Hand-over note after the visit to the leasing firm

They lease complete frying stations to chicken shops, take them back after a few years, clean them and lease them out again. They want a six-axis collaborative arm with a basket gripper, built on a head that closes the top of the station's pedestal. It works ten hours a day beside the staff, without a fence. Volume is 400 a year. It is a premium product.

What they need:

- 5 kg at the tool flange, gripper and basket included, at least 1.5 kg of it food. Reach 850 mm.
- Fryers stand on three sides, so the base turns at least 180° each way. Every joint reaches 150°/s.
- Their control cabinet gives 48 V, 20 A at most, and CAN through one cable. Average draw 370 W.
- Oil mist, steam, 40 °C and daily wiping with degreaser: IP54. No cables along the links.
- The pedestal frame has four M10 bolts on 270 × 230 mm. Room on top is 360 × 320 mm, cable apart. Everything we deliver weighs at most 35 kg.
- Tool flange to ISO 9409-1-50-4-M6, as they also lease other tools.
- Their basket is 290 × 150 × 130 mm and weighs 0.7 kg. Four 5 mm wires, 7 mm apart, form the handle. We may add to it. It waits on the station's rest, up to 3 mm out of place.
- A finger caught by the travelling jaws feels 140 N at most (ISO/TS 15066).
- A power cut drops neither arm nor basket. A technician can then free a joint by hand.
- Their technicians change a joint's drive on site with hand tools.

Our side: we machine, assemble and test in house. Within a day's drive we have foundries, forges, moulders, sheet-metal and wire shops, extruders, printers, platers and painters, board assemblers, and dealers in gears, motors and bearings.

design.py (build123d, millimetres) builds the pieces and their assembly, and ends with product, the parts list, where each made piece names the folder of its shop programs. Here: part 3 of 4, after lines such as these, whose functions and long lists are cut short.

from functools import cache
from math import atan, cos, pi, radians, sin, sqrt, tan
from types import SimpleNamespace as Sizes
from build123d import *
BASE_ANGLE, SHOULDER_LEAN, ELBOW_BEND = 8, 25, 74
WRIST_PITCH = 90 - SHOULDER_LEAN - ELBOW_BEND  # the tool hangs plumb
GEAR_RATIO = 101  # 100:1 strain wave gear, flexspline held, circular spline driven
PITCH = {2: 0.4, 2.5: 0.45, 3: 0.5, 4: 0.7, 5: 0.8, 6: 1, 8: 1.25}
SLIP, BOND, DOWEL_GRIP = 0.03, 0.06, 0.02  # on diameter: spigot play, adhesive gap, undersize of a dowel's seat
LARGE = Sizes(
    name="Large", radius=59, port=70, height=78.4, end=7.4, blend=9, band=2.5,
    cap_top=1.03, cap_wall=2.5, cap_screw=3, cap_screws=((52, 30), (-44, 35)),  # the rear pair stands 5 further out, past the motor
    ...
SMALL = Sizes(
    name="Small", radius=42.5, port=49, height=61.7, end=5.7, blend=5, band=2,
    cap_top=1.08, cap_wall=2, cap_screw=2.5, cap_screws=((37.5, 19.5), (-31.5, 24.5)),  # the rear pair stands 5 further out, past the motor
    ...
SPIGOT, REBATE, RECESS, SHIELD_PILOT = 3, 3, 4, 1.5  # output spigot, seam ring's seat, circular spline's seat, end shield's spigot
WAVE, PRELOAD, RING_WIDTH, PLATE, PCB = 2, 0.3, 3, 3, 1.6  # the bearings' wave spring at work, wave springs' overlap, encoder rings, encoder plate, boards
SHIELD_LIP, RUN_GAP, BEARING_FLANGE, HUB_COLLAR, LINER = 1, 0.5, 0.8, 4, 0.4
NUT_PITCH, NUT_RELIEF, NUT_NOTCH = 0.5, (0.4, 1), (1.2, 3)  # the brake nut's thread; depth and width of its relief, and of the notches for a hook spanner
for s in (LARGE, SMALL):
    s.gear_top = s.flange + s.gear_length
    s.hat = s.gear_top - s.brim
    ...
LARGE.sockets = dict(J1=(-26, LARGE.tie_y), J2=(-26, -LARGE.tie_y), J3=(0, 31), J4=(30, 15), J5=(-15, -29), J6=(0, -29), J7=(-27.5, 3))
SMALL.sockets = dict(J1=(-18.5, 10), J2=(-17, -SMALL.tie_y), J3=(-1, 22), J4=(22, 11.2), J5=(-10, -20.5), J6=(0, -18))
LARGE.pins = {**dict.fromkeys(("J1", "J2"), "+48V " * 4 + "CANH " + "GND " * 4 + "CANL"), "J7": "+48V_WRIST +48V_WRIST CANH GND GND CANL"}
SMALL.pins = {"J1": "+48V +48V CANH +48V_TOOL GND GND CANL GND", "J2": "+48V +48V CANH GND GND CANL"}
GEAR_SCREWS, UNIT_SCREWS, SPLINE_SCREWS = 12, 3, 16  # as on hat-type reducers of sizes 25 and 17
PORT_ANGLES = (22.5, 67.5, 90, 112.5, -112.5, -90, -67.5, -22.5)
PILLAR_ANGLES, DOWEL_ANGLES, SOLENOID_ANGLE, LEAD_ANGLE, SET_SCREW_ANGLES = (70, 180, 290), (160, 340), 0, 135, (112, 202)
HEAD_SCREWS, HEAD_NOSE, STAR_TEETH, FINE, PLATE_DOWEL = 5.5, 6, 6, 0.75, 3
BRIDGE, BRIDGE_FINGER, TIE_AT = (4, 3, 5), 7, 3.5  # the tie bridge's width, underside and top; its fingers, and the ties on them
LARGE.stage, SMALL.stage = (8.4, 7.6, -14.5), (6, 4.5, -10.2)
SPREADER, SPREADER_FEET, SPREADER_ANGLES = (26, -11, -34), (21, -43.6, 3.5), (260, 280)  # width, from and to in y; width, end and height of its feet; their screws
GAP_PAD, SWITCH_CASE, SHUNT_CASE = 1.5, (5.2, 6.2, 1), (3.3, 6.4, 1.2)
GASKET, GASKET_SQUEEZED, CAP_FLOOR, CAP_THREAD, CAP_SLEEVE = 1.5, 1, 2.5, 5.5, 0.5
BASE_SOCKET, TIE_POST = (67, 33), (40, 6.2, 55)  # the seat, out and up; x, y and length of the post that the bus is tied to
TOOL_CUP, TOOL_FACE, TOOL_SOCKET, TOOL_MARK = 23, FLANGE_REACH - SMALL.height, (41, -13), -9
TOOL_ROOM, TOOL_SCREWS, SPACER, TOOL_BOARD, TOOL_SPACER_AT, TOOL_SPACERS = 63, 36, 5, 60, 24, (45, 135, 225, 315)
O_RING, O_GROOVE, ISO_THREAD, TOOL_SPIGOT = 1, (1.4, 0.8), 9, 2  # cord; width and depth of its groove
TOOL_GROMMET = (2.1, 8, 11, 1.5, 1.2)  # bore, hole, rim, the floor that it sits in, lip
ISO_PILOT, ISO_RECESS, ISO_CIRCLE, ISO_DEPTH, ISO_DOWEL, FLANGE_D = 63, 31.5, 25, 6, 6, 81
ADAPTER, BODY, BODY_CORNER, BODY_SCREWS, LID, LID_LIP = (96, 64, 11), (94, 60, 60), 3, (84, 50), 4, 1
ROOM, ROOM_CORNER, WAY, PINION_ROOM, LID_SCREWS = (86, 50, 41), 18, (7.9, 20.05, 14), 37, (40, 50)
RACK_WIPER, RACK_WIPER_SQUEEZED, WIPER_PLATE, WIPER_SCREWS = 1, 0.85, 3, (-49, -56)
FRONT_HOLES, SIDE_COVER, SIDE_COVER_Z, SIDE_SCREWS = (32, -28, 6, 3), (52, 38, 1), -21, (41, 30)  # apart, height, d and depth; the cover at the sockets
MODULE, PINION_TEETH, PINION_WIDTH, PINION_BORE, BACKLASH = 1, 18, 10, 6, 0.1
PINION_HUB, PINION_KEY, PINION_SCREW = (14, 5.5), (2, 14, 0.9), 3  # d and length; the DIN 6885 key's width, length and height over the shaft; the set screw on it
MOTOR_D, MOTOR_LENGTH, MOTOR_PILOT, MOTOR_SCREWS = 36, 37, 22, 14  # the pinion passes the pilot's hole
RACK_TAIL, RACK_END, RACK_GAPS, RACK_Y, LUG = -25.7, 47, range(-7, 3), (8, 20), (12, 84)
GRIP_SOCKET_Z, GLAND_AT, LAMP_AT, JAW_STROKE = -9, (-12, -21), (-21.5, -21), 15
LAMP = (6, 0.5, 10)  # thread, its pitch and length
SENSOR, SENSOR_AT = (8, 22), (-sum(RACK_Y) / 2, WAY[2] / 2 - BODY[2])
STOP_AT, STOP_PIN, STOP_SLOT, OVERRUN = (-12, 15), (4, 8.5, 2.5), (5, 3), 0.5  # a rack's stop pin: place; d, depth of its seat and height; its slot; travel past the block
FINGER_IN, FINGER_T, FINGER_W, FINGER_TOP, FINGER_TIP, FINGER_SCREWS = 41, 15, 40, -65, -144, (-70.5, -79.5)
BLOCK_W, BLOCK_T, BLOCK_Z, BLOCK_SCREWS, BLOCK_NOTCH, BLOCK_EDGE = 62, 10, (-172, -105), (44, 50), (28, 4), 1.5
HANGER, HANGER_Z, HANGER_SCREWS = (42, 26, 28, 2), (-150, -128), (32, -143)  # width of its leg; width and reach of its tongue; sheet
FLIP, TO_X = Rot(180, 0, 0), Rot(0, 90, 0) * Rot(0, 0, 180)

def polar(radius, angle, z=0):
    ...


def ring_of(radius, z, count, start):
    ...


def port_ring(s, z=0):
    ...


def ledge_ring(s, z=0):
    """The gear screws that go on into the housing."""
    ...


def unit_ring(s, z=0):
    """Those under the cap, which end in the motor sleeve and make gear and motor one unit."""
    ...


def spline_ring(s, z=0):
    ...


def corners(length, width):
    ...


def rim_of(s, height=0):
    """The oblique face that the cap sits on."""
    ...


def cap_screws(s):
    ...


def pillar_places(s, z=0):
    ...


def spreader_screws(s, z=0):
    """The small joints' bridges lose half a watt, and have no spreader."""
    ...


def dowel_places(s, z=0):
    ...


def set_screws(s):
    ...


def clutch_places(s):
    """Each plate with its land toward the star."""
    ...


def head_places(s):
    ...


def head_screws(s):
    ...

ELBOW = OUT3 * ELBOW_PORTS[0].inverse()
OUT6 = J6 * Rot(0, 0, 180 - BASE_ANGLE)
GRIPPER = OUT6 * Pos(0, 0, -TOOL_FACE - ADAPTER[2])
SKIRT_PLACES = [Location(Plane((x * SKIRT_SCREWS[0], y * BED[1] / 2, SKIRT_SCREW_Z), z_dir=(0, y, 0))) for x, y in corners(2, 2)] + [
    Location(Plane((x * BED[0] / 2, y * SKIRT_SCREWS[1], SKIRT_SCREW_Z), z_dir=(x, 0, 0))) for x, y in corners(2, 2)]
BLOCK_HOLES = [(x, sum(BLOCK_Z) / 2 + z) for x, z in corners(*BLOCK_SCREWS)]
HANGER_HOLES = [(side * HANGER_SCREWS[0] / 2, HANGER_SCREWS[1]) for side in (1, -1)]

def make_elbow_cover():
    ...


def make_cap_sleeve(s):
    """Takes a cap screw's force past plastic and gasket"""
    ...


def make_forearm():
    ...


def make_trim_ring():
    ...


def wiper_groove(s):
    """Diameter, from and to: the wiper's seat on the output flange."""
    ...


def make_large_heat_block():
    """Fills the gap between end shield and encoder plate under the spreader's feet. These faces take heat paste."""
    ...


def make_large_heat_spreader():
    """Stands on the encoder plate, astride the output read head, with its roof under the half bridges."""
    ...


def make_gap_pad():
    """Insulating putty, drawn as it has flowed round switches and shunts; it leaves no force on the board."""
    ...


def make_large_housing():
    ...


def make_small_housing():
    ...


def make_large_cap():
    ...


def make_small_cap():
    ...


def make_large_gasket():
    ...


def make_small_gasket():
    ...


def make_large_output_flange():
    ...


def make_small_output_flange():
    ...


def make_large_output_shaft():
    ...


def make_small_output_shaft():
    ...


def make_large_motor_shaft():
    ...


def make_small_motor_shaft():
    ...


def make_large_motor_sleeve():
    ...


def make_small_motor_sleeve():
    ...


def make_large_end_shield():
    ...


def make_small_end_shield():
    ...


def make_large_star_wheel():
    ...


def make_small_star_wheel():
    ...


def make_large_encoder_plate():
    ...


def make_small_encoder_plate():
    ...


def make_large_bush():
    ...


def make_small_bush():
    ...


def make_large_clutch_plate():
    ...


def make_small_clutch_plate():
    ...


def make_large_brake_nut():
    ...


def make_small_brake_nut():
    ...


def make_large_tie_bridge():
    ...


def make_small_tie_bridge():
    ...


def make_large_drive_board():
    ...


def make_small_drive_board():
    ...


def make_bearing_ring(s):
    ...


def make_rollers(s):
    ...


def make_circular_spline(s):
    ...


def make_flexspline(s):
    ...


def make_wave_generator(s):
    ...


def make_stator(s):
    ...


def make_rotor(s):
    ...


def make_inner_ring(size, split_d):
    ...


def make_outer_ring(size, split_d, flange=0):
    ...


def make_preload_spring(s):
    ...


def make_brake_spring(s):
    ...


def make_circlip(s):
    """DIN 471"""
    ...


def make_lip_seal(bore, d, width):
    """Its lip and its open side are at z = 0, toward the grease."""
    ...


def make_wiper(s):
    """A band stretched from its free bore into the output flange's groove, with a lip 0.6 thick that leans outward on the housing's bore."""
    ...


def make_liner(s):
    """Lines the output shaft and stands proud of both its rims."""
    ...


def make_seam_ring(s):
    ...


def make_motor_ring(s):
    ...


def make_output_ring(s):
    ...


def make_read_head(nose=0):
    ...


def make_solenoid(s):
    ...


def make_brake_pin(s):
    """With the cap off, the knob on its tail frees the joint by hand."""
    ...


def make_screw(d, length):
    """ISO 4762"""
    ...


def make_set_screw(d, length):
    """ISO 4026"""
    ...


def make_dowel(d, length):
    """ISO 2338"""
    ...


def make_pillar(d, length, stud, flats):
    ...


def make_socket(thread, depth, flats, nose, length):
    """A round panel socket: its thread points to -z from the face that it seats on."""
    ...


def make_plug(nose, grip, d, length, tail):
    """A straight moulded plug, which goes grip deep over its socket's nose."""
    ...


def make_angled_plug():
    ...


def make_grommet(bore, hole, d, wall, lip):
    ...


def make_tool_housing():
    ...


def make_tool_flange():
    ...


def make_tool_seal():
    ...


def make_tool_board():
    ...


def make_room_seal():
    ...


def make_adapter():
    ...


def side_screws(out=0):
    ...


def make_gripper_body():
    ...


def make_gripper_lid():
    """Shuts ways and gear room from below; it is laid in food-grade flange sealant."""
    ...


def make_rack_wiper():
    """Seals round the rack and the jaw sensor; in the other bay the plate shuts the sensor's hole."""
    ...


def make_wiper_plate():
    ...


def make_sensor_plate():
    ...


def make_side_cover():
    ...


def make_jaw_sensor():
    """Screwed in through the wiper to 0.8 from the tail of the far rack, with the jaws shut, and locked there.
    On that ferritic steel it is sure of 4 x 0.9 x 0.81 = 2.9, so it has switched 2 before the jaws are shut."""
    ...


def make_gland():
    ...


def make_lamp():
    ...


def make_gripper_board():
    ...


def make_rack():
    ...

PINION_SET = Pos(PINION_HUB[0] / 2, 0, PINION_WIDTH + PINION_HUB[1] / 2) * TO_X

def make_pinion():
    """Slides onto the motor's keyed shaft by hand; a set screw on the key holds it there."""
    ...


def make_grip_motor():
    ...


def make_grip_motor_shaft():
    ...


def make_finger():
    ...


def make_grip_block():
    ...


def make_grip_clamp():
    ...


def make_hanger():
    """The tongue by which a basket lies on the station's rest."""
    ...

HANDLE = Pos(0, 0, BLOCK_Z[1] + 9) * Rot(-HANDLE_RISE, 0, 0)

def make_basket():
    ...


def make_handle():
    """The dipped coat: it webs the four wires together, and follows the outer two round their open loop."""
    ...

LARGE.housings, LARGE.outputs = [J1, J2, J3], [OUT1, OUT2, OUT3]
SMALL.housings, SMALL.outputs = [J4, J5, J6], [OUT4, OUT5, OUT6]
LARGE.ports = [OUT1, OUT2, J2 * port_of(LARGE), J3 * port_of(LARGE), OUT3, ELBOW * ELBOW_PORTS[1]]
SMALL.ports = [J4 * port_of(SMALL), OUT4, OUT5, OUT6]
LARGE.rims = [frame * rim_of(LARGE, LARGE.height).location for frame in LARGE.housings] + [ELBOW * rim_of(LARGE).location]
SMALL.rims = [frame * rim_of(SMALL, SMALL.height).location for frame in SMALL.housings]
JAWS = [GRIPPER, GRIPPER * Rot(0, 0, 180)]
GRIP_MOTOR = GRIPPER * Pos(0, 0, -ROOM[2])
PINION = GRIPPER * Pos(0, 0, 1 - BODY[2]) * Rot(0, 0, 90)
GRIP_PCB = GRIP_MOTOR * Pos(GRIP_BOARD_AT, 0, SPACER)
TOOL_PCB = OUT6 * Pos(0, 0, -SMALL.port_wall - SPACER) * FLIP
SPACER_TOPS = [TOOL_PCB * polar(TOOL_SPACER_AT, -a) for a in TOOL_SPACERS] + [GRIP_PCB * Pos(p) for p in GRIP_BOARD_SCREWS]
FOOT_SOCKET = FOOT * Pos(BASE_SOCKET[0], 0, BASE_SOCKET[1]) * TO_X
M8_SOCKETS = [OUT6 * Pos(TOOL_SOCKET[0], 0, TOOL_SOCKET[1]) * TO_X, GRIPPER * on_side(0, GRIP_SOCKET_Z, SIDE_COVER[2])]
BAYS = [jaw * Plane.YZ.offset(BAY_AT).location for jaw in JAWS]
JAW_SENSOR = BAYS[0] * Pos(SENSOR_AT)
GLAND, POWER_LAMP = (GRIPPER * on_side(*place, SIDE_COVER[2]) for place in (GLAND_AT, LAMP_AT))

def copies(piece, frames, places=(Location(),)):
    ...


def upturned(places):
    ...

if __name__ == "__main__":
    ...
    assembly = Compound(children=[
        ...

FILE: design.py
        LARGE.rims[3] * make_elbow_cover(),  # Elbow cover-1
        LARGE.ports[5] * make_forearm(),  # Forearm-1
        *copies(make_trim_ring(), [LARGE.ports[k] for k in (2, 3, 5)]),  # Trim ring
        *copies(make_large_housing(), LARGE.housings),  # Large housing
        *copies(make_large_gasket(), LARGE.rims),  # Large gasket
        *copies(make_large_cap(), LARGE.housings, [rim_of(LARGE, LARGE.height).location]),  # Large cap
        *copies(make_cap_sleeve(LARGE), LARGE.rims, [Pos(p) for p in cap_screws(LARGE)]),  # Large cap sleeve
        *copies(make_screw(LARGE.cap_screw, 8), LARGE.rims, [Pos(u, v, GASKET_SQUEEZED + CAP_FLOOR) for u, v in cap_screws(LARGE)]),  # Large cap screw
        *copies(make_seam_ring(LARGE), LARGE.ports),  # Large seam ring
        *copies(make_dowel(LARGE.dowel, 10), LARGE.ports, [Pos(LARGE.dowel_at, 0, -4)]),  # Large dowel
        *copies(make_screw(LARGE.port_screw, 2 * LARGE.port_wall), LARGE.ports, upturned(port_ring(LARGE, -LARGE.port_wall))),  # Large port screw
        *copies(make_large_output_flange(), LARGE.outputs),  # Large output flange
        *copies(make_wiper(LARGE), LARGE.outputs),  # Large wiper
        *copies(make_screw(LARGE.spline_screw, 12), LARGE.outputs, upturned(spline_ring(LARGE, LARGE.spline_screw + 0.4))),  # Large spline screw
        *copies(make_circular_spline(LARGE), LARGE.outputs),  # Large circular spline
        *copies(make_rollers(LARGE), LARGE.outputs),  # Large crossed rollers
        *copies(make_large_output_shaft(), LARGE.outputs),  # Large output shaft
        *copies(make_liner(LARGE), LARGE.outputs),  # Large shaft liner
        *copies(make_lip_seal(*LARGE.nose_seal), LARGE.outputs, [Pos(0, 0, LARGE.flange) * FLIP]),  # Large nose seal
        *copies(make_output_ring(LARGE), LARGE.housings),  # Large output encoder ring
        *copies(make_bearing_ring(LARGE), LARGE.housings),  # Large output bearing ring
        *copies(make_flexspline(LARGE), LARGE.housings),  # Large flexspline
        *copies(make_wave_generator(LARGE), LARGE.housings),  # Large wave generator
        *copies(make_screw(LARGE.gear_screw, LARGE.gear_screws[0]), LARGE.housings, upturned(ledge_ring(LARGE, LARGE.gear_step))),  # Large gear screw
        *copies(make_screw(LARGE.gear_screw, LARGE.gear_screws[1]), LARGE.housings, upturned(unit_ring(LARGE, LARGE.gear_step))),  # Large unit screw
        *copies(make_large_motor_sleeve(), LARGE.housings),  # Large motor sleeve
        *copies(make_lip_seal(*LARGE.seal), LARGE.housings, [Pos(0, 0, LARGE.nose)]),  # Large shaft seal
        *copies(make_stator(LARGE), LARGE.housings),  # Large stator
        *copies(make_rotor(LARGE), LARGE.housings),  # Large rotor
        *copies(make_large_motor_shaft(), LARGE.housings),  # Large motor shaft
        *copies(make_inner_ring(LARGE.bearing, LARGE.inner_ring), LARGE.housings, [Pos(0, 0, z) for z in (LARGE.front_bearing, LARGE.rear_bearing)]),  # Large bearing inner ring
        *copies(make_outer_ring(LARGE.bearing, LARGE.inner_ring), LARGE.housings, [Pos(0, 0, z) for z in (LARGE.front_bearing, LARGE.rear_bearing)]),  # Large bearing outer ring
        *copies(make_preload_spring(LARGE), LARGE.housings, [Pos(0, 0, LARGE.spring_at)]),  # Large preload washer
        *copies(make_large_end_shield(), LARGE.housings),  # Large end shield
        *copies(make_large_star_wheel(), LARGE.housings, [Pos(0, 0, LARGE.star_at)]),  # Large star wheel
        *copies(make_large_clutch_plate(), LARGE.housings, clutch_places(LARGE)),  # Large clutch plate
        *copies(make_brake_spring(LARGE), LARGE.housings, [Pos(0, 0, LARGE.ring_at - LARGE.brake_spring - PRELOAD)]),  # Large brake washer
        *copies(make_circlip(LARGE), LARGE.housings, [Pos(0, 0, LARGE.circlip_at)]),  # Large circlip
        *copies(make_large_brake_nut(), LARGE.housings, [Pos(0, 0, LARGE.nut_at)]),  # Large brake nut
        *copies(make_motor_ring(LARGE), LARGE.housings),  # Large motor encoder ring
        *copies(make_pillar(*LARGE.pillar), LARGE.housings, pillar_places(LARGE, LARGE.shield_top)),  # Large pillar
        *copies(make_pillar(*LARGE.board_pillar), LARGE.housings, pillar_places(LARGE, LARGE.plate_top)),  # Large board pillar
        *copies(make_dowel(PLATE_DOWEL, LARGE.plate_dowel), LARGE.housings, dowel_places(LARGE, LARGE.plate_top - LARGE.plate_dowel)),  # Large plate dowel
        *copies(make_large_encoder_plate(), LARGE.housings),  # Large encoder plate
        *copies(make_large_bush(), LARGE.housings),  # Large bush
        *copies(make_set_screw(2, HUB_COLLAR), LARGE.housings, [place * Pos(0, 0, -SLIP / 2) for place in set_screws(LARGE)]),  # Large set screw
        *copies(make_inner_ring(LARGE.hub_bearing, LARGE.hub_inner_ring), LARGE.housings, [Pos(0, 0, LARGE.hub_at)]),  # Large hub bearing inner ring
        *copies(make_outer_ring(LARGE.hub_bearing, LARGE.hub_inner_ring, BEARING_FLANGE), LARGE.housings, [Pos(0, 0, LARGE.hub_at)]),  # Large hub bearing outer ring
        *copies(make_solenoid(LARGE), LARGE.housings, [polar(LARGE.pin_at, SOLENOID_ANGLE, LARGE.plate_top)]),  # Large brake solenoid
        *copies(make_brake_pin(LARGE), LARGE.housings, [polar(LARGE.pin_at, SOLENOID_ANGLE, LARGE.plate_top)]),  # Large brake pin
        *copies(make_read_head(LARGE.plate_top - LARGE.ring_at), LARGE.housings, head_places(LARGE)[:1]),  # Large motor read head
        *copies(make_read_head(), LARGE.housings, head_places(LARGE)[1:]),  # Large output read head
        *copies(make_screw(2, 5), LARGE.housings, [place * Pos(0, 0, 2) for place in head_screws(LARGE)]),  # Large head screw
        *copies(make_large_heat_block(), LARGE.housings, [Pos(0, 0, LARGE.shield_top)]),  # Large heat block
        *copies(make_large_heat_spreader(), LARGE.housings, [Pos(0, 0, LARGE.plate_top)]),  # Large heat spreader
        *copies(make_screw(LARGE.pillar[0], 30), LARGE.housings, spreader_screws(LARGE, LARGE.plate_top + SPREADER_FEET[2])),  # Large spreader screw
        *copies(make_gap_pad(), LARGE.housings, [Pos(0, 0, LARGE.board_at - GAP_PAD)]),  # Large gap pad
        *copies(make_large_drive_board(), LARGE.housings, [Pos(0, 0, LARGE.board_at)]),  # Large drive board
        *copies(make_screw(LARGE.pillar[0], 8), LARGE.housings, pillar_places(LARGE, LARGE.board_at + PCB)[1:2]),  # Large board screw
        *copies(make_large_tie_bridge(), LARGE.housings, [Pos(0, 0, LARGE.board_at + PCB)]),  # Large tie bridge

        *copies(make_screw(LARGE.pillar[0], 12), LARGE.housings, pillar_places(LARGE, LARGE.board_at + PCB + BRIDGE[2])[::2]),  # Large bridge screw
        *copies(make_small_housing(), SMALL.housings),  # Small housing
        *copies(make_small_gasket(), SMALL.rims),  # Small gasket
        *copies(make_small_cap(), SMALL.housings, [rim_of(SMALL, SMALL.height).location]),  # Small cap
        *copies(make_cap_sleeve(SMALL), SMALL.rims, [Pos(p) for p in cap_screws(SMALL)]),  # Small cap sleeve
        *copies(make_screw(SMALL.cap_screw, 8), SMALL.rims, [Pos(u, v, GASKET_SQUEEZED + CAP_FLOOR) for u, v in cap_screws(SMALL)]),  # Small cap screw
        *copies(make_seam_ring(SMALL), SMALL.ports),  # Small seam ring
        *copies(make_dowel(SMALL.dowel, 10), SMALL.ports, [Pos(SMALL.dowel_at, 0, -4)]),  # Small dowel
        *copies(make_screw(SMALL.port_screw, 2 * SMALL.port_wall), SMALL.ports, upturned(port_ring(SMALL, -SMALL.port_wall))),  # Small port screw
        *copies(make_small_output_flange(), SMALL.outputs),  # Small output flange
        *copies(make_wiper(SMALL), SMALL.outputs),  # Small wiper
        *copies(make_screw(SMALL.spline_screw, 10), SMALL.outputs, upturned(spline_ring(SMALL, SMALL.spline_screw + 0.4))),  # Small spline screw
        *copies(make_circular_spline(SMALL), SMALL.outputs),  # Small circular spline
        *copies(make_rollers(SMALL), SMALL.outputs),  # Small crossed rollers
        *copies(make_small_output_shaft(), SMALL.outputs),  # Small output shaft
        *copies(make_liner(SMALL), SMALL.outputs),  # Small shaft liner
        *copies(make_lip_seal(*SMALL.nose_seal), SMALL.outputs, [Pos(0, 0, SMALL.flange) * FLIP]),  # Small nose seal
        *copies(make_output_ring(SMALL), SMALL.housings),  # Small output encoder ring
        *copies(make_bearing_ring(SMALL), SMALL.housings),  # Small output bearing ring
        *copies(make_flexspline(SMALL), SMALL.housings),  # Small flexspline
        *copies(make_wave_generator(SMALL), SMALL.housings),  # Small wave generator
        *copies(make_screw(SMALL.gear_screw, SMALL.gear_screws[0]), SMALL.housings, upturned(ledge_ring(SMALL, SMALL.gear_step))),  # Small gear screw
        *copies(make_screw(SMALL.gear_screw, SMALL.gear_screws[1]), SMALL.housings, upturned(unit_ring(SMALL, SMALL.gear_step))),  # Small unit screw
        *copies(make_small_motor_sleeve(), SMALL.housings),  # Small motor sleeve
        *copies(make_lip_seal(*SMALL.seal), SMALL.housings, [Pos(0, 0, SMALL.nose)]),  # Small shaft seal
        *copies(make_stator(SMALL), SMALL.housings),  # Small stator
        *copies(make_rotor(SMALL), SMALL.housings),  # Small rotor
        *copies(make_small_motor_shaft(), SMALL.housings),  # Small motor shaft
        *copies(make_inner_ring(SMALL.bearing, SMALL.inner_ring), SMALL.housings, [Pos(0, 0, z) for z in (SMALL.front_bearing, SMALL.rear_bearing)]),  # Small bearing inner ring
        *copies(make_outer_ring(SMALL.bearing, SMALL.inner_ring), SMALL.housings, [Pos(0, 0, z) for z in (SMALL.front_bearing, SMALL.rear_bearing)]),  # Small bearing outer ring
        *copies(make_preload_spring(SMALL), SMALL.housings, [Pos(0, 0, SMALL.spring_at)]),  # Small preload washer
        *copies(make_small_end_shield(), SMALL.housings),  # Small end shield
        *copies(make_small_star_wheel(), SMALL.housings, [Pos(0, 0, SMALL.star_at)]),  # Small star wheel
        *copies(make_small_clutch_plate(), SMALL.housings, clutch_places(SMALL)),  # Small clutch plate
        *copies(make_brake_spring(SMALL), SMALL.housings, [Pos(0, 0, SMALL.ring_at - SMALL.brake_spring - PRELOAD)]),  # Small brake washer
        *copies(make_circlip(SMALL), SMALL.housings, [Pos(0, 0, SMALL.circlip_at)]),  # Small circlip
        *copies(make_small_brake_nut(), SMALL.housings, [Pos(0, 0, SMALL.nut_at)]),  # Small brake nut
        *copies(make_motor_ring(SMALL), SMALL.housings),  # Small motor encoder ring
        *copies(make_pillar(*SMALL.pillar), SMALL.housings, pillar_places(SMALL, SMALL.shield_top)),  # Small pillar
        *copies(make_pillar(*SMALL.board_pillar), SMALL.housings, pillar_places(SMALL, SMALL.plate_top)),  # Small board pillar
        *copies(make_dowel(PLATE_DOWEL, SMALL.plate_dowel), SMALL.housings, dowel_places(SMALL, SMALL.plate_top - SMALL.plate_dowel)),  # Small plate dowel
        *copies(make_small_encoder_plate(), SMALL.housings),  # Small encoder plate
        *copies(make_small_bush(), SMALL.housings),  # Small bush
        *copies(make_set_screw(2, HUB_COLLAR), SMALL.housings, [place * Pos(0, 0, -SLIP / 2) for place in set_screws(SMALL)]),  # Small set screw
        *copies(make_inner_ring(SMALL.hub_bearing, SMALL.hub_inner_ring), SMALL.housings, [Pos(0, 0, SMALL.hub_at)]),  # Small hub bearing inner ring
        *copies(make_outer_ring(SMALL.hub_bearing, SMALL.hub_inner_ring, BEARING_FLANGE), SMALL.housings, [Pos(0, 0, SMALL.hub_at)]),  # Small hub bearing outer ring
        *copies(make_solenoid(SMALL), SMALL.housings, [polar(SMALL.pin_at, SOLENOID_ANGLE, SMALL.plate_top)]),  # Small brake solenoid
        *copies(make_brake_pin(SMALL), SMALL.housings, [polar(SMALL.pin_at, SOLENOID_ANGLE, SMALL.plate_top)]),  # Small brake pin
        *copies(make_read_head(SMALL.plate_top - SMALL.ring_at), SMALL.housings, head_places(SMALL)[:1]),  # Small motor read head
        *copies(make_read_head(), SMALL.housings, head_places(SMALL)[1:]),  # Small output read head
        *copies(make_screw(2, 5), SMALL.housings, [place * Pos(0, 0, 2) for place in head_screws(SMALL)]),  # Small head screw
        *copies(make_small_drive_board(), SMALL.housings, [Pos(0, 0, SMALL.board_at)]),  # Small drive board
        *copies(make_screw(SMALL.pillar[0], 8), SMALL.housings, pillar_places(SMALL, SMALL.board_at + PCB)[1:2]),  # Small board screw
        *copies(make_small_tie_bridge(), SMALL.housings, [Pos(0, 0, SMALL.board_at + PCB)]),  # Small tie bridge
        *copies(make_screw(SMALL.pillar[0], 12), SMALL.housings, pillar_places(SMALL, SMALL.board_at + PCB + BRIDGE[2])[::2]),  # Small bridge screw
        OUT6 * make_tool_housing(),  # Tool housing-1
        OUT6 * Pos(0, 0, -SMALL.port_wall) * make_grommet(*TOOL_GROMMET),  # Tool grommet-1
        TOOL_PCB * make_tool_board(),  # Tool board-1
        *copies(make_pillar(2.5, SPACER, 4, 4), SPACER_TOPS, [Pos(0, 0, -SPACER)]),  # Spacer
        *copies(make_screw(2.5, 5), SPACER_TOPS, [Pos(0, 0, PCB)]),  # Spacer screw
        *copies(make_socket(8, 6, 10, 8, 10), M8_SOCKETS),  # M8 socket
        M8_SOCKETS[0] * Pos(0, 0, 4) * make_plug(8, 6, 11, 38, 6.4),  # Straight plug-1
        M8_SOCKETS[1] * Pos(0, 0, 4) * make_angled_plug(),  # Angled plug-1
        OUT6 * Pos(0, 0, O_GROOVE[1] / 2 - TOOL_CUP) * make_tool_seal(),  # Tool seal-1
        OUT6 * make_tool_flange(),  # Tool flange-1
        *copies(make_screw(3, 8), [OUT6], upturned(ring_of(TOOL_SCREWS, ISO_DEPTH - TOOL_FACE + 3.2, 6, 30))),  # Tool flange screw
        OUT6 * Pos(ISO_CIRCLE, 0, -TOOL_FACE - 8.5) * make_dowel(ISO_DOWEL, 16),  # Tool dowel-1
        GRIPPER * make_adapter(),  # Adapter-1
        *copies(make_screw(6, 12), [GRIPPER], upturned(ring_of(ISO_CIRCLE, 6.5, 4, 45))),  # Adapter screw
        GRIPPER * make_gripper_body(),  # Gripper body-1
        *copies(make_screw(4, 16), [GRIPPER], [Pos(x, y, ADAPTER[2] - 4.4) for x, y in corners(*BODY_SCREWS)]),  # Gripper screw
        GRIP_MOTOR * make_grip_motor(),  # Grip motor-1
        GRIP_MOTOR * Rot(0, 0, 90) * make_grip_motor_shaft(),  # Grip motor shaft-1
        *copies(make_screw(3, 10), JAWS, [Pos(MOTOR_SCREWS, 0, WAY[2] - BODY[2]) * FLIP]),  # Grip motor screw
        GRIP_PCB * make_gripper_board(),  # Gripper board-1
        PINION * make_pinion(),  # Pinion-1
        PINION * Pos(PINION_BORE / 2 + PINION_KEY[2] + 3, 0, PINION_SET.position.Z) * TO_X * make_set_screw(PINION_SCREW, 3),  # Pinion screw-1
        *copies(make_rack(), JAWS),  # Rack
        *copies(make_dowel(STOP_PIN[0], 10), JAWS, [Pos(*STOP_AT, WAY[2] - BODY[2] + STOP_PIN[2] - 10)]),  # Stop pin
        GRIPPER * Pos(0, 0, -BODY[2] - LID) * make_gripper_lid(),  # Gripper lid-1
        *copies(make_screw(3, 10), [GRIPPER], [Pos(x, y, -BODY[2] - LID) * FLIP for x, y in corners(*LID_SCREWS)]),  # Lid screw
        GRIPPER * make_room_seal(),  # Gripper seal-1
        *copies(make_rack_wiper(), BAYS),  # Rack wiper
        BAYS[0] * Pos(0, 0, RACK_WIPER_SQUEEZED) * make_sensor_plate(),  # Sensor plate-1
        BAYS[1] * Pos(0, 0, RACK_WIPER_SQUEEZED) * make_wiper_plate(),  # Wiper plate-1
        *copies(make_screw(3, 10), BAYS, [Pos(0, z, RACK_WIPER_SQUEEZED + WIPER_PLATE) for z in WIPER_SCREWS]),  # Wiper screw
        JAW_SENSOR * make_jaw_sensor(),  # Jaw sensor-1
        GRIPPER * Plane.YZ.offset(BODY[0] / 2).location * make_side_cover(),  # Side cover-1
        *copies(make_screw(2.5, 5), [GRIPPER], side_screws(SIDE_COVER[2])),  # Side screw
        GLAND * make_gland(),  # Sensor gland-1
        POWER_LAMP * make_lamp(),  # Power lamp-1
        *copies(make_finger(), JAWS),  # Finger
        *copies(make_screw(4, 16), JAWS, [Pos(FINGER_IN + FINGER_T - 4.4, sum(RACK_Y) / 2, z) * TO_X for z in FINGER_SCREWS]),  # Finger screw
        GRIPPER * make_basket(),  # Basket-1
        GRIPPER * HANDLE * make_handle(),  # Basket handle-1
        JAWS[1] * make_grip_block(),  # Grip block-1
        GRIPPER * make_grip_clamp(),  # Grip clamp-1
        *copies(make_screw(5, 14), [GRIPPER * Plane.XZ.offset(BLOCK_T - 5).location], [Pos(p) for p in BLOCK_HOLES]),  # Block screw
        GRIPPER * Pos(0, -BLOCK_T, 0) * make_hanger(),  # Hanger-1
        *copies(make_screw(4, 10), [GRIPPER * Plane.XZ.offset(BLOCK_T + HANGER[3]).location], [Pos(p) for p in HANGER_HOLES]),  # Hanger screw
    ])

    def at(frame, *point):
        return [round(v, 3) for v in (frame * Pos(*point or (0, 0, 0))).position]

    def way(frame, *direction):
        return [round(v, 6) for v in (frame * Pos(*direction or (0, 0, 1))).position - frame.position]

    def many(name, count, first=1):
        return [f"{name}-{k}" for k in range(first, first + count)]

    def made(name, material, finish, **more):
        return {name: {"folder": name.lower().replace(" ", "_"), "material": material, "finish": finish, **more}}

    def bought(name, what, finish=None, grams=None, **more):
        return {name: {"bought": what, **({"finish": finish} if finish else {}), **({"grams": grams} if grams else {}), **more}}

    def thread(male, d, low, high, place=Location(), pitch=None):
        return {"male": male, "d": d, "pitch": pitch or PITCH[d], "from": at(place, 0, 0, low), "to": at(place, 0, 0, high)}

    def put(names, frame=None, travel=30):
        """A step of the order, along the frame's z: from above, or from below if travel is negative."""
        step = {"put": [names] if isinstance(names, str) else names}
        return step if frame is None else {**step, "from": way(frame, 0, 0, travel / abs(travel)), "travel": abs(travel)}

    # ---- Pieces
    CAST, BAR, STAINLESS = "aluminium A356", "aluminium 6061-T6", "stainless steel 304"
    WHITE, BLACK, DYED, BRIGHT = "#f2f1ee paint", "#222226 hard anodised", "#222226 anodised", "aluminium"
    pieces = {
        **made("Pedestal plate", BAR, BRIGHT), **made("Right skirt", STAINLESS, "stainless steel"), **made("Left skirt", STAINLESS, "stainless steel"),
        **made("Skirt top", STAINLESS, "stainless steel"), **made("Foot", BAR, WHITE), **made("Upper arm", CAST, WHITE), **made("Elbow", CAST, WHITE),
        **made("Elbow cover", "PBT-GF30", "#f2f1ee plastic"), **made("Forearm", CAST, WHITE), **made("Trim ring", BAR, WHITE),
        **made("Tool housing", BAR, WHITE), **made("Tool flange", BAR, BRIGHT), **made("Tool board", "FR4", "green"),
        **made("Adapter", BAR, BRIGHT), **made("Gripper body", BAR, BLACK), **made("Gripper lid", BAR, BLACK),
        **made("Gripper board", "FR4", "green"), **made("Pinion", "phosphor bronze", "bronze"), **made("Rack", "stainless steel 430", "stainless steel"),
        **made("Finger", BAR, BRIGHT), **made("Grip block", BAR, BRIGHT), **made("Grip clamp", BAR, BRIGHT), **made("Hanger", STAINLESS, "stainless steel"),
        **made("Rack wiper", "rubber FKM", "black rubber"), **made("Wiper plate", BAR, DYED), **made("Sensor plate", BAR, DYED), **made("Side cover", BAR, DYED),
        **bought("Skirt screw", "ISO7380 M5x10", "stainless steel"), **bought("Foot bolt", "ISO4762 M8x30", "stainless steel"), **bought("Foot dowel", "ISO2338 6x16"),
        **bought("Foot seal", "O-ring 130 x 2", "black rubber", material="rubber FKM"),
        **bought("Tie post", "hexagon spacer M4x55, male-female", "brass", material="brass C360", threads=[thread(True, 4, 0, -6), thread(False, 4, TIE_POST[2], TIE_POST[2] - 10)]),
        **bought("Earth screw", "ISO4762 M4x10"), **bought("Stop pin", "ISO2338 4x10"), **bought("Tool seal", "O-ring 63 x 1", "black rubber", material="rubber FKM"),
        **made("Entry plate", BAR, BRIGHT), **bought("Entry screw", "ISO4762 M3x8", "stainless steel"),
        **bought("Grommet", "stepped grommet for a 26 hole", "black rubber", 3, material="rubber EPDM"),
        **bought("Tool grommet", f"cable grip grommet for an {TOOL_GROMMET[1]} hole", "black rubber", material="rubber EPDM"),
        **bought("Base socket", "M17 panel socket with square flange and seal, 7 pins, 14 A", "nickel", 30, threads=[thread(True, 17, 7, 17, pitch=1)]),
        **bought("Socket screw", "ISO4762 M3x10", "stainless steel"), **bought("Foot washer", "ISO7089 M8", "stainless steel"),
        **bought("Base plug", "M17 cable plug, 7 pins, 14 A", "nickel", 55, threads=[thread(False, 17, 0, 10, pitch=1)]),
        **bought("M8 socket", "M8 panel socket with flying leads, 8 pins, 1.5 A", "nickel", 6, threads=[thread(True, 8, 0, -6, pitch=1), thread(True, 8, 4, 10, pitch=1)]),
        **bought("Straight plug", "M8 moulded plug, straight, 8 pins", "black plastic", 8, threads=[thread(False, 8, 0, 6, pitch=1)]),
        **bought("Angled plug", "M8 moulded plug, angled, 8 pins", "black plastic", 8, threads=[thread(False, 8, 0, 6, pitch=1)]),
        **bought("Spacer", "hexagon spacer M2.5x5, male-female", "brass", 0.6, threads=[thread(True, 2.5, 0, -4), thread(False, 2.5, SPACER, 1)]),
        **bought("Spacer screw", "ISO4762 M2.5x5"), **bought("Tool flange screw", "ISO4762 M3x8", "stainless steel"), **bought("Tool dowel", "ISO2338 6x16"),
        **bought("Adapter screw", "ISO4762 M6x12"), **bought("Gripper screw", "ISO4762 M4x16", "stainless steel"), **bought("Grip motor screw", "ISO4762 M3x10"),
        **bought("Lid screw", "ISO4762 M3x10", "stainless steel"), **bought("Finger screw", "ISO4762 M4x16", "stainless steel"), **bought("Block screw", "ISO4762 M5x14", "stainless steel"),
        **bought("Wiper screw", "ISO4762 M3x10", "stainless steel"), **bought("Side screw", "ISO4762 M2.5x5", "stainless steel"), **bought("Hanger screw", "ISO4762 M4x10", "stainless steel"),
        **bought("Gripper seal", "O-ring 79 x 1.5", "black rubber", material="rubber FKM"),
        **bought("Jaw sensor", "inductive proximity sensor M8 x 22, flush, PNP, 4 mm range, 24 V, IP67", "nickel", 8, threads=[thread(True, SENSOR[0], SENSOR[1], 0, pitch=1)]),
        **bought("Power lamp", "LED panel indicator 6 mm, red, 24 V, IP67, with leads", "red plastic", 2, threads=[thread(True, LAMP[0], 0, -LAMP[2], pitch=LAMP[1])]),
        **bought("Sensor gland", "miniature cable gland M6 for 2 to 3 mm cable", "nickel", 3, threads=[thread(True, 6, 0, -6)]),
        **bought("Grip motor", (gear_motor := "flat gear motor 36 mm with output lock, 24 V 15 W, 2.5 Nm short duty, 45 rpm"), "steel", 150,
                 threads=[thread(False, 3, 0, 7, place) for place in ring_of(MOTOR_SCREWS, 0, 2, 0)]),
        **bought("Grip motor shaft", gear_motor, "steel", 8), **bought("Pinion screw", f"ISO4026 M{PINION_SCREW}x3"),
        **made("Large heat block", BAR, BRIGHT), **made("Large heat spreader", BAR, BRIGHT), **bought("Large spreader screw", "ISO4762 M3x30"),
        **bought("Large gap pad", "thermal putty pad 24 x 23 x 1.5, 6 W/mK, insulating", "light blue rubber", material="silicone"),
        **bought("Basket", (basket := "fry basket 290 x 150 x 130"), "stainless steel", 620, prop=True, material=STAINLESS),
        **bought("Basket handle", basket, "#23272e plastic", 80, prop=True)}
    # The gears bear 87 and 31 Nm without end, 140 and 51 as a cycle's average, 204 and 70 at each start, and 369 and 143 in an emergency stop.
    # They come with the O-rings of their two mounting faces.
    # On the bench each brake nut is set, with a torque gauge on the star, to a slip of 2.3 and 0.48 Nm: two lands at 23 and 14 of radius and a friction of 0.2,
    # under 250 and 85 N. That holds 232 and 48 Nm at the joint without the gear's own friction, and stops a moving arm with 318 and 66 Nm.
    LARGE.units = dict(gear=("high-torque strain wave reducer size 25, 100:1, hollow, with crossed-roller bearing", 450, 60, 480, 120, 200), ball="BEARING 6805", hub="F6704",
                       motor=("frameless servo motor 76 x 24, 48 V 600 W, 1.9 Nm, 3000 rpm", 530, 155), solenoid=24, rated=140, peak=200, amps=11)
    SMALL.units = dict(gear=("high-torque strain wave reducer size 17, 100:1, hollow, with crossed-roller bearing", 200, 25, 205, 60, 80), ball="BEARING 6803", hub="F6702",
                       motor=("frameless servo motor 50 x 14, 48 V 130 W, 0.42 Nm, 3000 rpm", 150, 42), solenoid=13, rated=28, peak=65, amps=2.7)
    for s in (LARGE, SMALL):
        n, d, gear, motor = s.name, s.pillar[0], s.units["gear"], s.units["motor"]
        incremental, absolute = f"magnetic incremental encoder {s.motor_ring} mm, 3.3 V", f"magnetic absolute encoder {s.output_ring} mm, 19 bit, 3.3 V"
        solenoid = f"tubular pull solenoid {s.solenoid[0]} x {s.solenoid[1]}, 72 ohm, 48 V to pull in, 2 W to hold, spring return, with release knob"
        hub_bearing = f"flanged ball bearing {s.units['hub']}"
        pieces |= {
            **made(f"{n} housing", CAST, WHITE), **made(f"{n} cap", "PBT-GF30", "#f2f1ee plastic"), **made(f"{n} gasket", "foam", "light grey rubber"),
            **made(f"{n} output flange", "aluminium 7075-T6", BRIGHT), **made(f"{n} output shaft", STAINLESS, "stainless steel"),
            **made(f"{n} motor shaft", "stainless steel 420", "stainless steel", threads=[thread(True, s.shaft_end, s.nut_at, s.shaft_top, pitch=NUT_PITCH)]),
            **made(f"{n} brake nut", "brass C260", "brass", threads=[thread(False, s.shaft_end, 0, s.nut[1], pitch=NUT_PITCH)]),
            **made(f"{n} motor sleeve", BAR, BRIGHT), **made(f"{n} end shield", BAR, BRIGHT),
            **made(f"{n} star wheel", "stainless spring steel 301", "stainless steel"), **made(f"{n} encoder plate", BAR, BRIGHT),
            **made(f"{n} bush", "stainless steel 303", "stainless steel"), **made(f"{n} drive board", "FR4", "green"),
            **made(f"{n} clutch plate", "phosphor bronze", "bronze"), **made(f"{n} tie bridge", "PA12", "white plastic"),
            **bought(f"{n} cap screw", f"ISO4762 M{s.cap_screw}x8", "stainless steel"), **bought(f"{n} port screw", f"ISO4762 M{s.port_screw}x{2 * s.port_wall}"),
            **bought(f"{n} spline screw", f"ISO4762 M{s.spline_screw}x{12 if s is LARGE else 10}"), **bought(f"{n} gear screw", f"ISO4762 M{s.gear_screw}x{s.gear_screws[0]}"),
            **bought(f"{n} unit screw", f"ISO4762 M{s.gear_screw}x{s.gear_screws[1]}"), **bought(f"{n} bridge screw", f"ISO4762 M{d}x12"),
            **bought(f"{n} set screw", f"ISO4026 M2x{HUB_COLLAR}"), **bought(f"{n} plate dowel", f"ISO2338 {PLATE_DOWEL}x{s.plate_dowel}"),
            **bought(f"{n} cap sleeve", f"compression limiter for M{s.cap_screw}, {GASKET_SQUEEZED + CAP_FLOOR} long", "stainless steel", material=STAINLESS),
            **bought(f"{n} circlip", f"DIN 471 circlip {s.shaft_end} x {s.circlip[1]}", "blackened steel", material="spring steel", flexible=True),
            **bought(f"{n} shaft liner", f"polyamide tube {s.tube[1]} x {LINER}, one end flared", "white plastic", material="PA12"),
            **bought(f"{n} head screw", "ISO4762 M2x5"), **bought(f"{n} board screw", f"ISO4762 M{d}x8"), **bought(f"{n} dowel", f"ISO2338 {s.dowel}x10"),
            **bought(f"{n} seam ring", f"square sealing ring for a {2 * (s.radius - REBATE):g} x {s.band} groove", "black rubber", material="rubber NBR"),
            **bought(f"{n} wiper", f"thin-lip rotary seal for a {s.gear} bore, {s.wiper_free_bore} inside when free, stretched onto {wiper_groove(s)[0]:g}", "black rubber", material="rubber FKM"),
            **bought(f"{n} shaft seal", "lip seal {} x {} x {}".format(*s.seal), "brown rubber", material="rubber FKM"),
            **bought(f"{n} nose seal", "lip seal {} x {} x {}".format(*s.nose_seal), "brown rubber", material="rubber FKM"),
            **bought(f"{n} output bearing ring", gear[0], "steel", gear[1]), **bought(f"{n} crossed rollers", gear[0], "chrome", gear[2]),
            **bought(f"{n} circular spline", gear[0], "blackened steel", gear[3],
                     threads=[thread(False, s.spline_screw, 0, 2 * s.spline_screw + 1, place) for place in spline_ring(s, s.flange)]),
            **bought(f"{n} flexspline", gear[0], "steel", gear[4]), **bought(f"{n} wave generator", gear[0], "steel", gear[5]),
            **bought(f"{n} stator", motor[0], "copper", motor[1]), **bought(f"{n} rotor", motor[0], "nickel", motor[2]),
            **bought(f"{n} bearing inner ring", s.units["ball"]), **bought(f"{n} bearing outer ring", s.units["ball"]),
            **bought(f"{n} hub bearing inner ring", hub_bearing, "steel", material="bearing steel 100Cr6"),
            **bought(f"{n} hub bearing outer ring", hub_bearing, "steel", material="bearing steel 100Cr6"),
            **bought(f"{n} preload washer", f"wave washer for a {s.bearing[1]} bearing, {s.preload_washer[2]} free, {s.preload_washer[3]} N at {WAVE}",
                     "blackened steel", material="spring steel", flexible=True),
            **bought(f"{n} brake washer", f"wave washer for a {s.shaft_end} shaft, {s.brake_washer[2]} free, {s.brake_washer[3]} N at {s.brake_spring}",
                     "blackened steel", material="spring steel", flexible=True),
            **bought(f"{n} motor encoder ring", incremental, "dark grey plastic", material="stainless steel 430"), **bought(f"{n} motor read head", incremental, "black plastic", 2),
            **bought(f"{n} output encoder ring", absolute, "dark grey plastic", material="stainless steel 430"), **bought(f"{n} output read head", absolute, "black plastic", 2),
            **bought(f"{n} brake solenoid", solenoid, "#27408b paint", s.units["solenoid"], threads=[thread(True, s.solenoid[2], 0, -PLATE - 1, pitch=FINE)]),
            **bought(f"{n} brake pin", solenoid, "steel")}
        for kind, (_, length, stud, _) in (("pillar", s.pillar), ("board pillar", s.board_pillar)):
            pieces |= bought(f"{n} {kind}", f"hexagon spacer M{d}x{length}, male-female", "brass", material="brass C360", threads=[thread(True, d, 0, -stud), thread(False, d, length, 1)])

    # ---- The six joints. J1 and J2 turn with their own housings; the others turn their outputs.
    LINKS = ["base", "shoulder", "upper arm", "forearm", "wrist 1", "wrist 2", "tool"]
    COUNT = {"cap screw": 4, "cap sleeve": 4, "spline screw": SPLINE_SCREWS, "gear screw": GEAR_SCREWS - UNIT_SCREWS, "unit screw": UNIT_SCREWS, "pillar": 3, "board pillar": 3,
             "head screw": 4, **dict.fromkeys(("bearing inner ring", "bearing outer ring", "clutch plate", "plate dowel", "set screw", "bridge screw", "spreader screw"), 2)}
    REDUCER = ("output bearing ring", "crossed rollers", "circular spline", "flexspline", "wave generator")
    AXES = [Sizes(name=f"J{k + 1}", s=s, n=k % 3, frame=s.housings[k % 3], on=LINKS[k], moves=LINKS[k + 1], case=LINKS[k + (k < 2)], output=LINKS[k + (k >= 2)])
            for k, s in enumerate([LARGE] * 3 + [SMALL] * 3)]

    def of(axis, *kinds):
        return [copy for kind in kinds for copy in many(f"{axis.s.name} {kind}", COUNT.get(kind, 1), axis.n * COUNT.get(kind, 1) + 1)]

    def port_screws(s, k):
        return many(f"{s.name} port screw", len(PORT_ANGLES), (k - 1) * len(PORT_ANGLES) + 1)

    def coupling(s, *numbers):
        return [copy for k in numbers for copy in (f"{s.name} seam ring-{k}", f"{s.name} dowel-{k}", *port_screws(s, k))]

    BASKET = ["Basket-1", "Basket handle-1", "Grip block-1", "Grip clamp-1", *many("Block screw", 4), "Hanger-1", *many("Hanger screw", 2)]
    bodies = {
        "base": ["Pedestal plate-1", "Foot seal-1", "Foot-1", *coupling(LARGE, 1)],
        "shoulder": coupling(LARGE, 2),
        "upper arm": ["Upper arm-1", *many("Trim ring", 2), *coupling(LARGE, 3, 4)],
        "forearm": ["Elbow-1", "Tie post-2", "Elbow cover-1", "Large gasket-4", *many("Large cap sleeve", 4, 13), *many("Large cap screw", 4, 13),
                    "Forearm-1", "Trim ring-3", *coupling(LARGE, 5, 6), *coupling(SMALL, 1)],
        "wrist 1": coupling(SMALL, 2),
        "wrist 2": coupling(SMALL, 3),
        "tool": ["Tool housing-1", "Tool board-1", "Tool seal-1", *many("Spacer", 6), *many("Spacer screw", 6), *many("M8 socket", 2), "Straight plug-1", "Angled plug-1", "Tool flange-1",
                 *many("Tool flange screw", 6), "Tool dowel-1", "Adapter-1", *many("Adapter screw", 4), "Gripper body-1", *many("Gripper screw", 4), "Grip motor-1",
                 *many("Grip motor screw", 2), "Gripper board-1", "Gripper lid-1", *many("Lid screw", 4), *coupling(SMALL, 4),
                 "Tool grommet-1", "Gripper seal-1", *many("Rack wiper", 2), "Sensor plate-1", "Wiper plate-1", *many("Wiper screw", 4), "Jaw sensor-1", "Side cover-1",
                 *many("Side screw", 4), "Sensor gland-1", "Power lamp-1",
                 *BASKET],
        "pinion": ["Pinion-1", "Grip motor shaft-1", "Pinion screw-1"],
        "right jaw": ["Rack-1", "Stop pin-1", "Finger-1", *many("Finger screw", 2)],
        "left jaw": ["Rack-2", "Stop pin-2", "Finger-2", *many("Finger screw", 2, 3)]}
    joins = [["Right skirt-1", "Skirt top-1", "weld"], ["Left skirt-1", "Skirt top-2", "weld"],  # TIG, ground flush
             *[[dowel, "Pedestal plate-1", "press"] for dowel in many("Foot dowel", 2)], ["Tool dowel-1", "Adapter-1", "press"],
             *[[f"Large dowel-{k}", "Upper arm-1", "press"] for k in (3, 4)], ["Large dowel-6", "Forearm-1", "press"], ["Small dowel-1", "Forearm-1", "press"],
             *[[f"Stop pin-{k}", f"Rack-{k}", "press"] for k in (1, 2)]]
    joints, stops, couples, drives, bench = [], [], [], [], []

    for axis, port in zip(AXES, (1, 2, 5, 2, 3, 4)):
        s, frame, rotor, brake, star = axis.s, axis.frame, f"{axis.name} rotor", f"{axis.name} brake", f"{axis.name} clutch"
        inner, outer, plates = (of(axis, kind) for kind in ("bearing inner ring", "bearing outer ring", "clutch plate"))
        large = s is LARGE
        bodies[axis.case] += of(axis, "housing", "gasket", "cap", "cap sleeve", "cap screw", "output bearing ring", "flexspline", "gear screw", "unit screw", "motor sleeve", "shaft seal",
                                "stator", "bearing outer ring", "preload washer", "end shield", "pillar", "plate dowel", "encoder plate", "hub bearing outer ring", "brake solenoid",
                                "motor read head", "output read head", "head screw", "board pillar", "drive board", "board screw", "tie bridge", "bridge screw")
        bodies[axis.output] += of(axis, "output flange", "wiper", "nose seal", "spline screw", "circular spline", "crossed rollers", "output shaft", "shaft liner",
                                  "bush", "set screw", "hub bearing inner ring", "output encoder ring")
        bodies[brake], bodies[star] = of(axis, "brake pin"), of(axis, "star wheel")
        bodies[rotor] = of(axis, "motor shaft", "rotor", "wave generator", "bearing inner ring", "clutch plate", "brake washer", "motor encoder ring", "brake nut", "circlip")
        joins += [[*of(axis, a, b), how] for a, b, how in (
            ("stator", "motor sleeve", "glue"), ("rotor", "motor shaft", "glue"), ("output encoder ring", "bush", "glue"), ("hub bearing inner ring", "bush", "glue"),
            ("output shaft", "output flange", "glue"), ("shaft liner", "output shaft", "glue"), ("shaft seal", "motor sleeve", "press"), ("nose seal", "output flange", "press"),
            ("hub bearing outer ring", "encoder plate", "press"), ("wiper", "output flange", "press"))]  # the wiper is stretched on
        joins += [*[[ring, *of(axis, "motor shaft"), "press"] for ring in inner], *[[dowel, *of(axis, "end shield"), "press"] for dowel in of(axis, "plate dowel")],
                  [f"{s.name} dowel-{port}", *of(axis, "output flange"), "press"]]
        if large:
            bodies[axis.case] += of(axis, "heat block", "heat spreader", "spreader screw", "gap pad")
            joins.append([*of(axis, "gap pad", "heat spreader"), "glue"])  # by its own tack
        limit = 165 if axis.name == "J3" else 360  # the arm's own; the controller's zones keep it off the pedestal
        drawn = {"J1": BASE_ANGLE, "J2": -SHOULDER_LEAN, "J3": -ELBOW_BEND, "J4": WRIST_PITCH, "J5": -90, "J6": -BASE_ANGLE}[axis.name]
        joints += [{"name": axis.name, "type": "hinge", "on": axis.on, "moves": axis.moves, "at": at(frame), "axis": way(frame), "range": [-limit - drawn, limit - drawn]},
                   {"name": rotor, "type": "hinge", "on": axis.case, "moves": rotor, "at": at(frame, 0, 0, s.stack[0]), "axis": way(frame)},
                   {"name": star, "type": "hinge", "on": rotor, "moves": star, "at": at(frame, 0, 0, s.star_at), "axis": way(frame), "holds_by": [plates[1], *of(axis, "star wheel")]},
                   {"name": brake, "type": "slide", "on": axis.case, "moves": brake, "at": at(frame * polar(s.pin_at, SOLENOID_ANGLE, s.plate_top)), "axis": way(frame, 0, 0, -1),
                    "range": [0, s.throw], "holds_by": of(axis, "brake solenoid", "brake pin")}]
        couples.append({"follows": rotor, "drive": axis.name, "ratio": GEAR_RATIO * (1 if axis.case == axis.on else -1), "between": of(axis, "wave generator", "circular spline"), "unit": True})
        drives.append({"joint": axis.name, "by": of(axis, "stator", "rotor"), "rated": s.units["rated"], "peak": s.units["peak"], "speed": 180, "brake": True})
        bench += [
            {"group": rotor, "steps": [put(of(axis, "motor shaft")), put(of(axis, "rotor"), frame, 50), put([inner[0], outer[0]], frame, -40), put([inner[1], outer[1]], frame)]},
            {"group": f"{axis.name} hub", "steps": [put(of(axis, "bush")), put(of(axis, "output encoder ring"), frame, -10)]},
            {"group": f"{axis.name} sensors", "steps": [
                put(of(axis, "encoder plate")), put(of(axis, "hub bearing inner ring", "hub bearing outer ring"), frame, -10), put(f"@{axis.name} hub", frame, 10),
                put(of(axis, "brake solenoid", "brake pin"), frame), put(of(axis, "motor read head", "output read head"), frame), put(of(axis, "head screw"), frame)]},
            {"group": f"{axis.name} cartridge", "steps": [
                put(of(axis, "motor sleeve")), put(of(axis, "shaft seal"), frame, -10), put(of(axis, "preload washer"), frame, 50), put(of(axis, "stator"), frame, 50),
                put(f"@{rotor}", frame, 80), put(of(axis, "end shield"), frame), put(of(axis, "plate dowel"), frame), put(of(axis, "pillar"), frame),
                put(of(axis, *REDUCER), frame, -45), put(of(axis, "circlip"), frame, -15), put(of(axis, "unit screw"), frame, -45),
                *[put(copy, frame, 15) for copy in (plates[0], *of(axis, "star wheel"), plates[1], *of(axis, "brake washer", "motor encoder ring", "brake nut"))],
                *[put(of(axis, "heat block"), frame)] * large, put(f"@{axis.name} sensors", frame), put(of(axis, "board pillar"), frame, 40),
                *[put(of(axis, kind), frame, 40) for kind in ("heat spreader", "spreader screw", "gap pad") if large],
                put(of(axis, "drive board"), frame), put(of(axis, "tie bridge"), frame), put(of(axis, "board screw", "bridge screw"), frame)]},
            {"group": f"{axis.name} flange", "steps": [
                put(of(axis, "output flange")), put(of(axis, "nose seal"), frame, 10), put(of(axis, "output shaft"), frame, 20), put(of(axis, "shaft liner"), frame, 120),
                put(of(axis, "wiper"), frame, 10), put([f"{s.name} seam ring-{port}", f"{s.name} dowel-{port}"], frame, -15)]}]
    MM_A_DEGREE = radians(MODULE * PINION_TEETH / 2)
    joints.append({"name": "grip", "type": "hinge", "on": "tool", "moves": "pinion", "at": at(GRIP_MOTOR), "axis": [0, 0, -1], "range": [0, round(JAW_STROKE / MM_A_DEGREE)]})
    for k, (jaw, frame) in enumerate(zip(("right jaw", "left jaw"), JAWS), 1):
        joints.append({"name": jaw, "type": "slide", "on": "tool", "moves": jaw, "at": at(frame, 0, sum(RACK_Y) / 2, WAY[2] / 2 - BODY[2]), "axis": way(frame, 1, 0, 0), "range": [0, JAW_STROKE]})
        stops.append({"joint": jaw, "at": JAW_STROKE, "between": [f"Stop pin-{k}", "Gripper body-1"]})
        couples.append({"follows": jaw, "drive": "grip", "ratio": MM_A_DEGREE, "between": [f"Rack-{k}", "Pinion-1"]})
    drives.append({"joint": "grip", "by": ["Grip motor-1", "Grip motor shaft-1"], "rated": 2.5, "peak": 2.5, "speed": 270, "brake": True})

    # ---- Order. A housing is screwed on empty, through its oblique opening; its drive follows from the output end.
    # In service any port parts with its own cap off and both drives in place. With the hub's two set screws slack, flange and output shaft
    # draw out together, and the drive follows as one unit. Gears and racks take food-grade grease.
    def mount(name, s, k):
        return [put(name, s.ports[k - 1], -20), put(port_screws(s, k), s.ports[k - 1], -25)]

    def fill(axis):
        return [put(f"@{axis.name} cartridge", axis.frame, -130), put(of(axis, "gear screw"), axis.frame, -55),
                put(f"@{axis.name} flange", axis.frame, -axis.s.board_at - 5), put(of(axis, "spline screw"), axis.frame, -25),
                *[put(screw, axis.frame * place, 50) for screw, place in zip(of(axis, "set screw"), set_screws(axis.s))]]

    def dress(trim, k):
        return [put(f"Trim ring-{trim}", LARGE.ports[k - 1], -15), put([f"Large seam ring-{k}", f"Large dowel-{k}"], LARGE.ports[k - 1], -15)]

    def shut(name, s, k):
        return [put(f"{s.name} gasket-{k}", s.rims[k - 1], 70), put(name, s.rims[k - 1], 70),
                *[put(many(f"{s.name} cap {kind}", 4, 4 * k - 3), s.rims[k - 1], 50) for kind in ("sleeve", "screw")]]

    UP, RIGHT = Location(), TO_X
    order = [
        *bench,
        {"group": "foot", "steps": [put("Foot-1"), put("Tie post-1", UP, -90), put("Earth screw-1", UP, -40), put("Base socket-1", FOOT_SOCKET),
                                    put(many("Socket screw", 4), FOOT_SOCKET)]},
        {"group": "lower arm", "steps": [put("Upper arm-1"), *dress(1, 3), *dress(2, 4), *mount("Large housing-2", LARGE, 3), *fill(AXES[1]),
                                         *mount("Large housing-1", LARGE, 2), *fill(AXES[0]), *mount("@foot", LARGE, 1)]},
        {"group": "forearm", "steps": [put("Forearm-1"), *dress(3, 6), put(["Small seam ring-1", "Small dowel-1"], SMALL.ports[0], -15), *mount("Elbow-1", LARGE, 6),
                                       put("Tie post-2", ELBOW, 130)]},
        *[{"group": f"rack {k}", "steps": [put(f"Rack-{k}"), put(plate, BAYS[k - 1], -60), put(f"Rack wiper-{k}", BAYS[k - 1], -60), put(f"Stop pin-{k}", UP)]}
          for k, plate in enumerate(("Sensor plate-1", "Wiper plate-1"), 1)],
        {"group": "adapter", "steps": [put("Adapter-1"), put("Tool dowel-1", UP)]},
        {"group": "grip drive", "steps": [put(["Grip motor-1", "Grip motor shaft-1"]), put("Pinion-1", UP, -20), put("Pinion screw-1", PINION * PINION_SET, 10)]},
        {"group": "gripper", "steps": [
            put("Gripper body-1"), put("@grip drive", UP, 70), put(many("Grip motor screw", 2), UP, -30),
            put("@rack 1", UP, -20), put("@rack 2", UP, -20), put("Gripper lid-1", UP, -30), put(many("Lid screw", 4), UP, -35),
            put(many("Wiper screw", 2), RIGHT), put(many("Wiper screw", 2, 3), RIGHT, -30), put("Jaw sensor-1", RIGHT), put(many("Spacer", 2, 5), UP, 50),
            put("Gripper board-1", UP, 45), put(many("Spacer screw", 2, 5), UP, 45), put("Side cover-1", RIGHT), put([*many("Side screw", 4), "Sensor gland-1", "Power lamp-1"], RIGHT),
            put("M8 socket-2", RIGHT)]},
        {"group": "basket", "steps": [put(BASKET[:2]), put("Grip block-1", Plane.XZ.location, -15), put("Grip clamp-1", Plane.XZ.location, 15),
                                      *[put(names, Plane.XZ.location) for names in (many("Block screw", 4), "Hanger-1", many("Hanger screw", 2))]]},
        {"group": "right skirt", "steps": [put("Right skirt-1"), put("Skirt top-1", UP), put("Entry plate-1", RIGHT, -20), put(many("Entry screw", 2), RIGHT), put("Grommet-1", RIGHT)]},
        {"group": "left skirt", "steps": [put("Left skirt-1"), put("Skirt top-2", UP)]},
        put("Pedestal plate-1"), put(many("Foot dowel", 2), UP), put("Foot seal-1", UP), put("@lower arm", UP),
        *[{"put": [f"Foot {kind}-{k}"], "path": [[0, 0, 35], at(place)]} for k, place in enumerate(ring_of(150, 0, 4, 45), 1) for kind in ("washer", "bolt")],
        *mount("Large housing-3", LARGE, 4), *fill(AXES[2]), *mount("@forearm", LARGE, 5),
        *[step for k in (1, 2, 3) for step in mount(f"Small housing-{k}", SMALL, k) + fill(AXES[k + 2])],
        *mount("Tool housing-1", SMALL, 4), put("Tool grommet-1", UP, -25), put("M8 socket-1", RIGHT),
        put(many("Spacer", 4), UP, -30), put("Tool board-1", UP, -30), put(many("Spacer screw", 4), UP, -30),
        put("Tool seal-1", UP, -20), put("Tool flange-1", UP, -20), put(many("Tool flange screw", 6), UP, -25),
        *[step for s in (LARGE, SMALL) for k in (1, 2, 3) for step in shut(f"{s.name} cap-{k}", s, k)], *shut("Elbow cover-1", LARGE, 4),
        put("@adapter", UP, -20), put(many("Adapter screw", 4), UP, -30), put("Gripper seal-1", UP, -10), put("@gripper", UP, -20),
        *[{"put": [f"Gripper screw-{k}"], "path": [[0, 0, 24], [0, 5 * y, 0]]} for k, (_, y) in enumerate(corners(*BODY_SCREWS), 1)],
        put(["Straight plug-1", "Angled plug-1"], RIGHT), put("Base plug-1", RIGHT), put("@right skirt", RIGHT, 170), put("@left skirt", RIGHT, -170),
        *[put(f"Skirt screw-{k}", place, 15) for k, place in enumerate(SKIRT_PLACES, 1)],
        put("Finger-1", RIGHT), put(many("Finger screw", 2), RIGHT), put("@basket", RIGHT, -14), put("Finger-2", RIGHT, -30), put(many("Finger screw", 2, 3), RIGHT, -30)]

    # ---- Wiring
    # +48V, 20 A: from the control box, which holds its fuse and braking resistor and shares the 960 W out among the axes, by base cable and bus to all boards;
    #   J2 lifting the full load at full speed takes 13 A of it. The box's stop button brakes the motors, then drops its 48 V contactor: the bridges go dead
    #   and each solenoid lets its pin fall into the star wheel.
    # +48V_WRIST, 10 A: fused on J3's board, for the three wrist motors (2.7 A each) and the tool; two AWG20 wires a pole carry it as far as J6's board.
    # +48V_TOOL, 1.5 A: fused on J6's board, ahead of the AWG26 wires that twist in J6's shaft on their way to the tool board.
    # CAN: one twisted pair from the control box to the tool board, which terminates it.
    # +48V_BRAKE, 1 A: fused on each drive board. A solenoid gets all of it for 0.1 s to pull in (32 W), then pulses of a quarter to hold.
    # +12V, 0.3 A and +3V3, 0.15 A: made on each drive board, for gate driver, controller, shunt amplifiers, CAN and both encoders.
    # PE: from the base cable to the foot's brass post, and on through the screwed housings.
    # +24V, 1 A: made and fused on the tool board, by M8 socket and tool lead to the gripper board, whose H-bridge drives the grip motor; the jaw sensor answers on IN1.
    # On a drive board: J1 and J2 bus, J3 motor (three half bridges), J4 brake (low-side switch), J5 motor encoder, J6 output encoder, J7 wrist bus.
    def plug(board, ref, **more):
        return {"board": board, "ref": ref, **more}
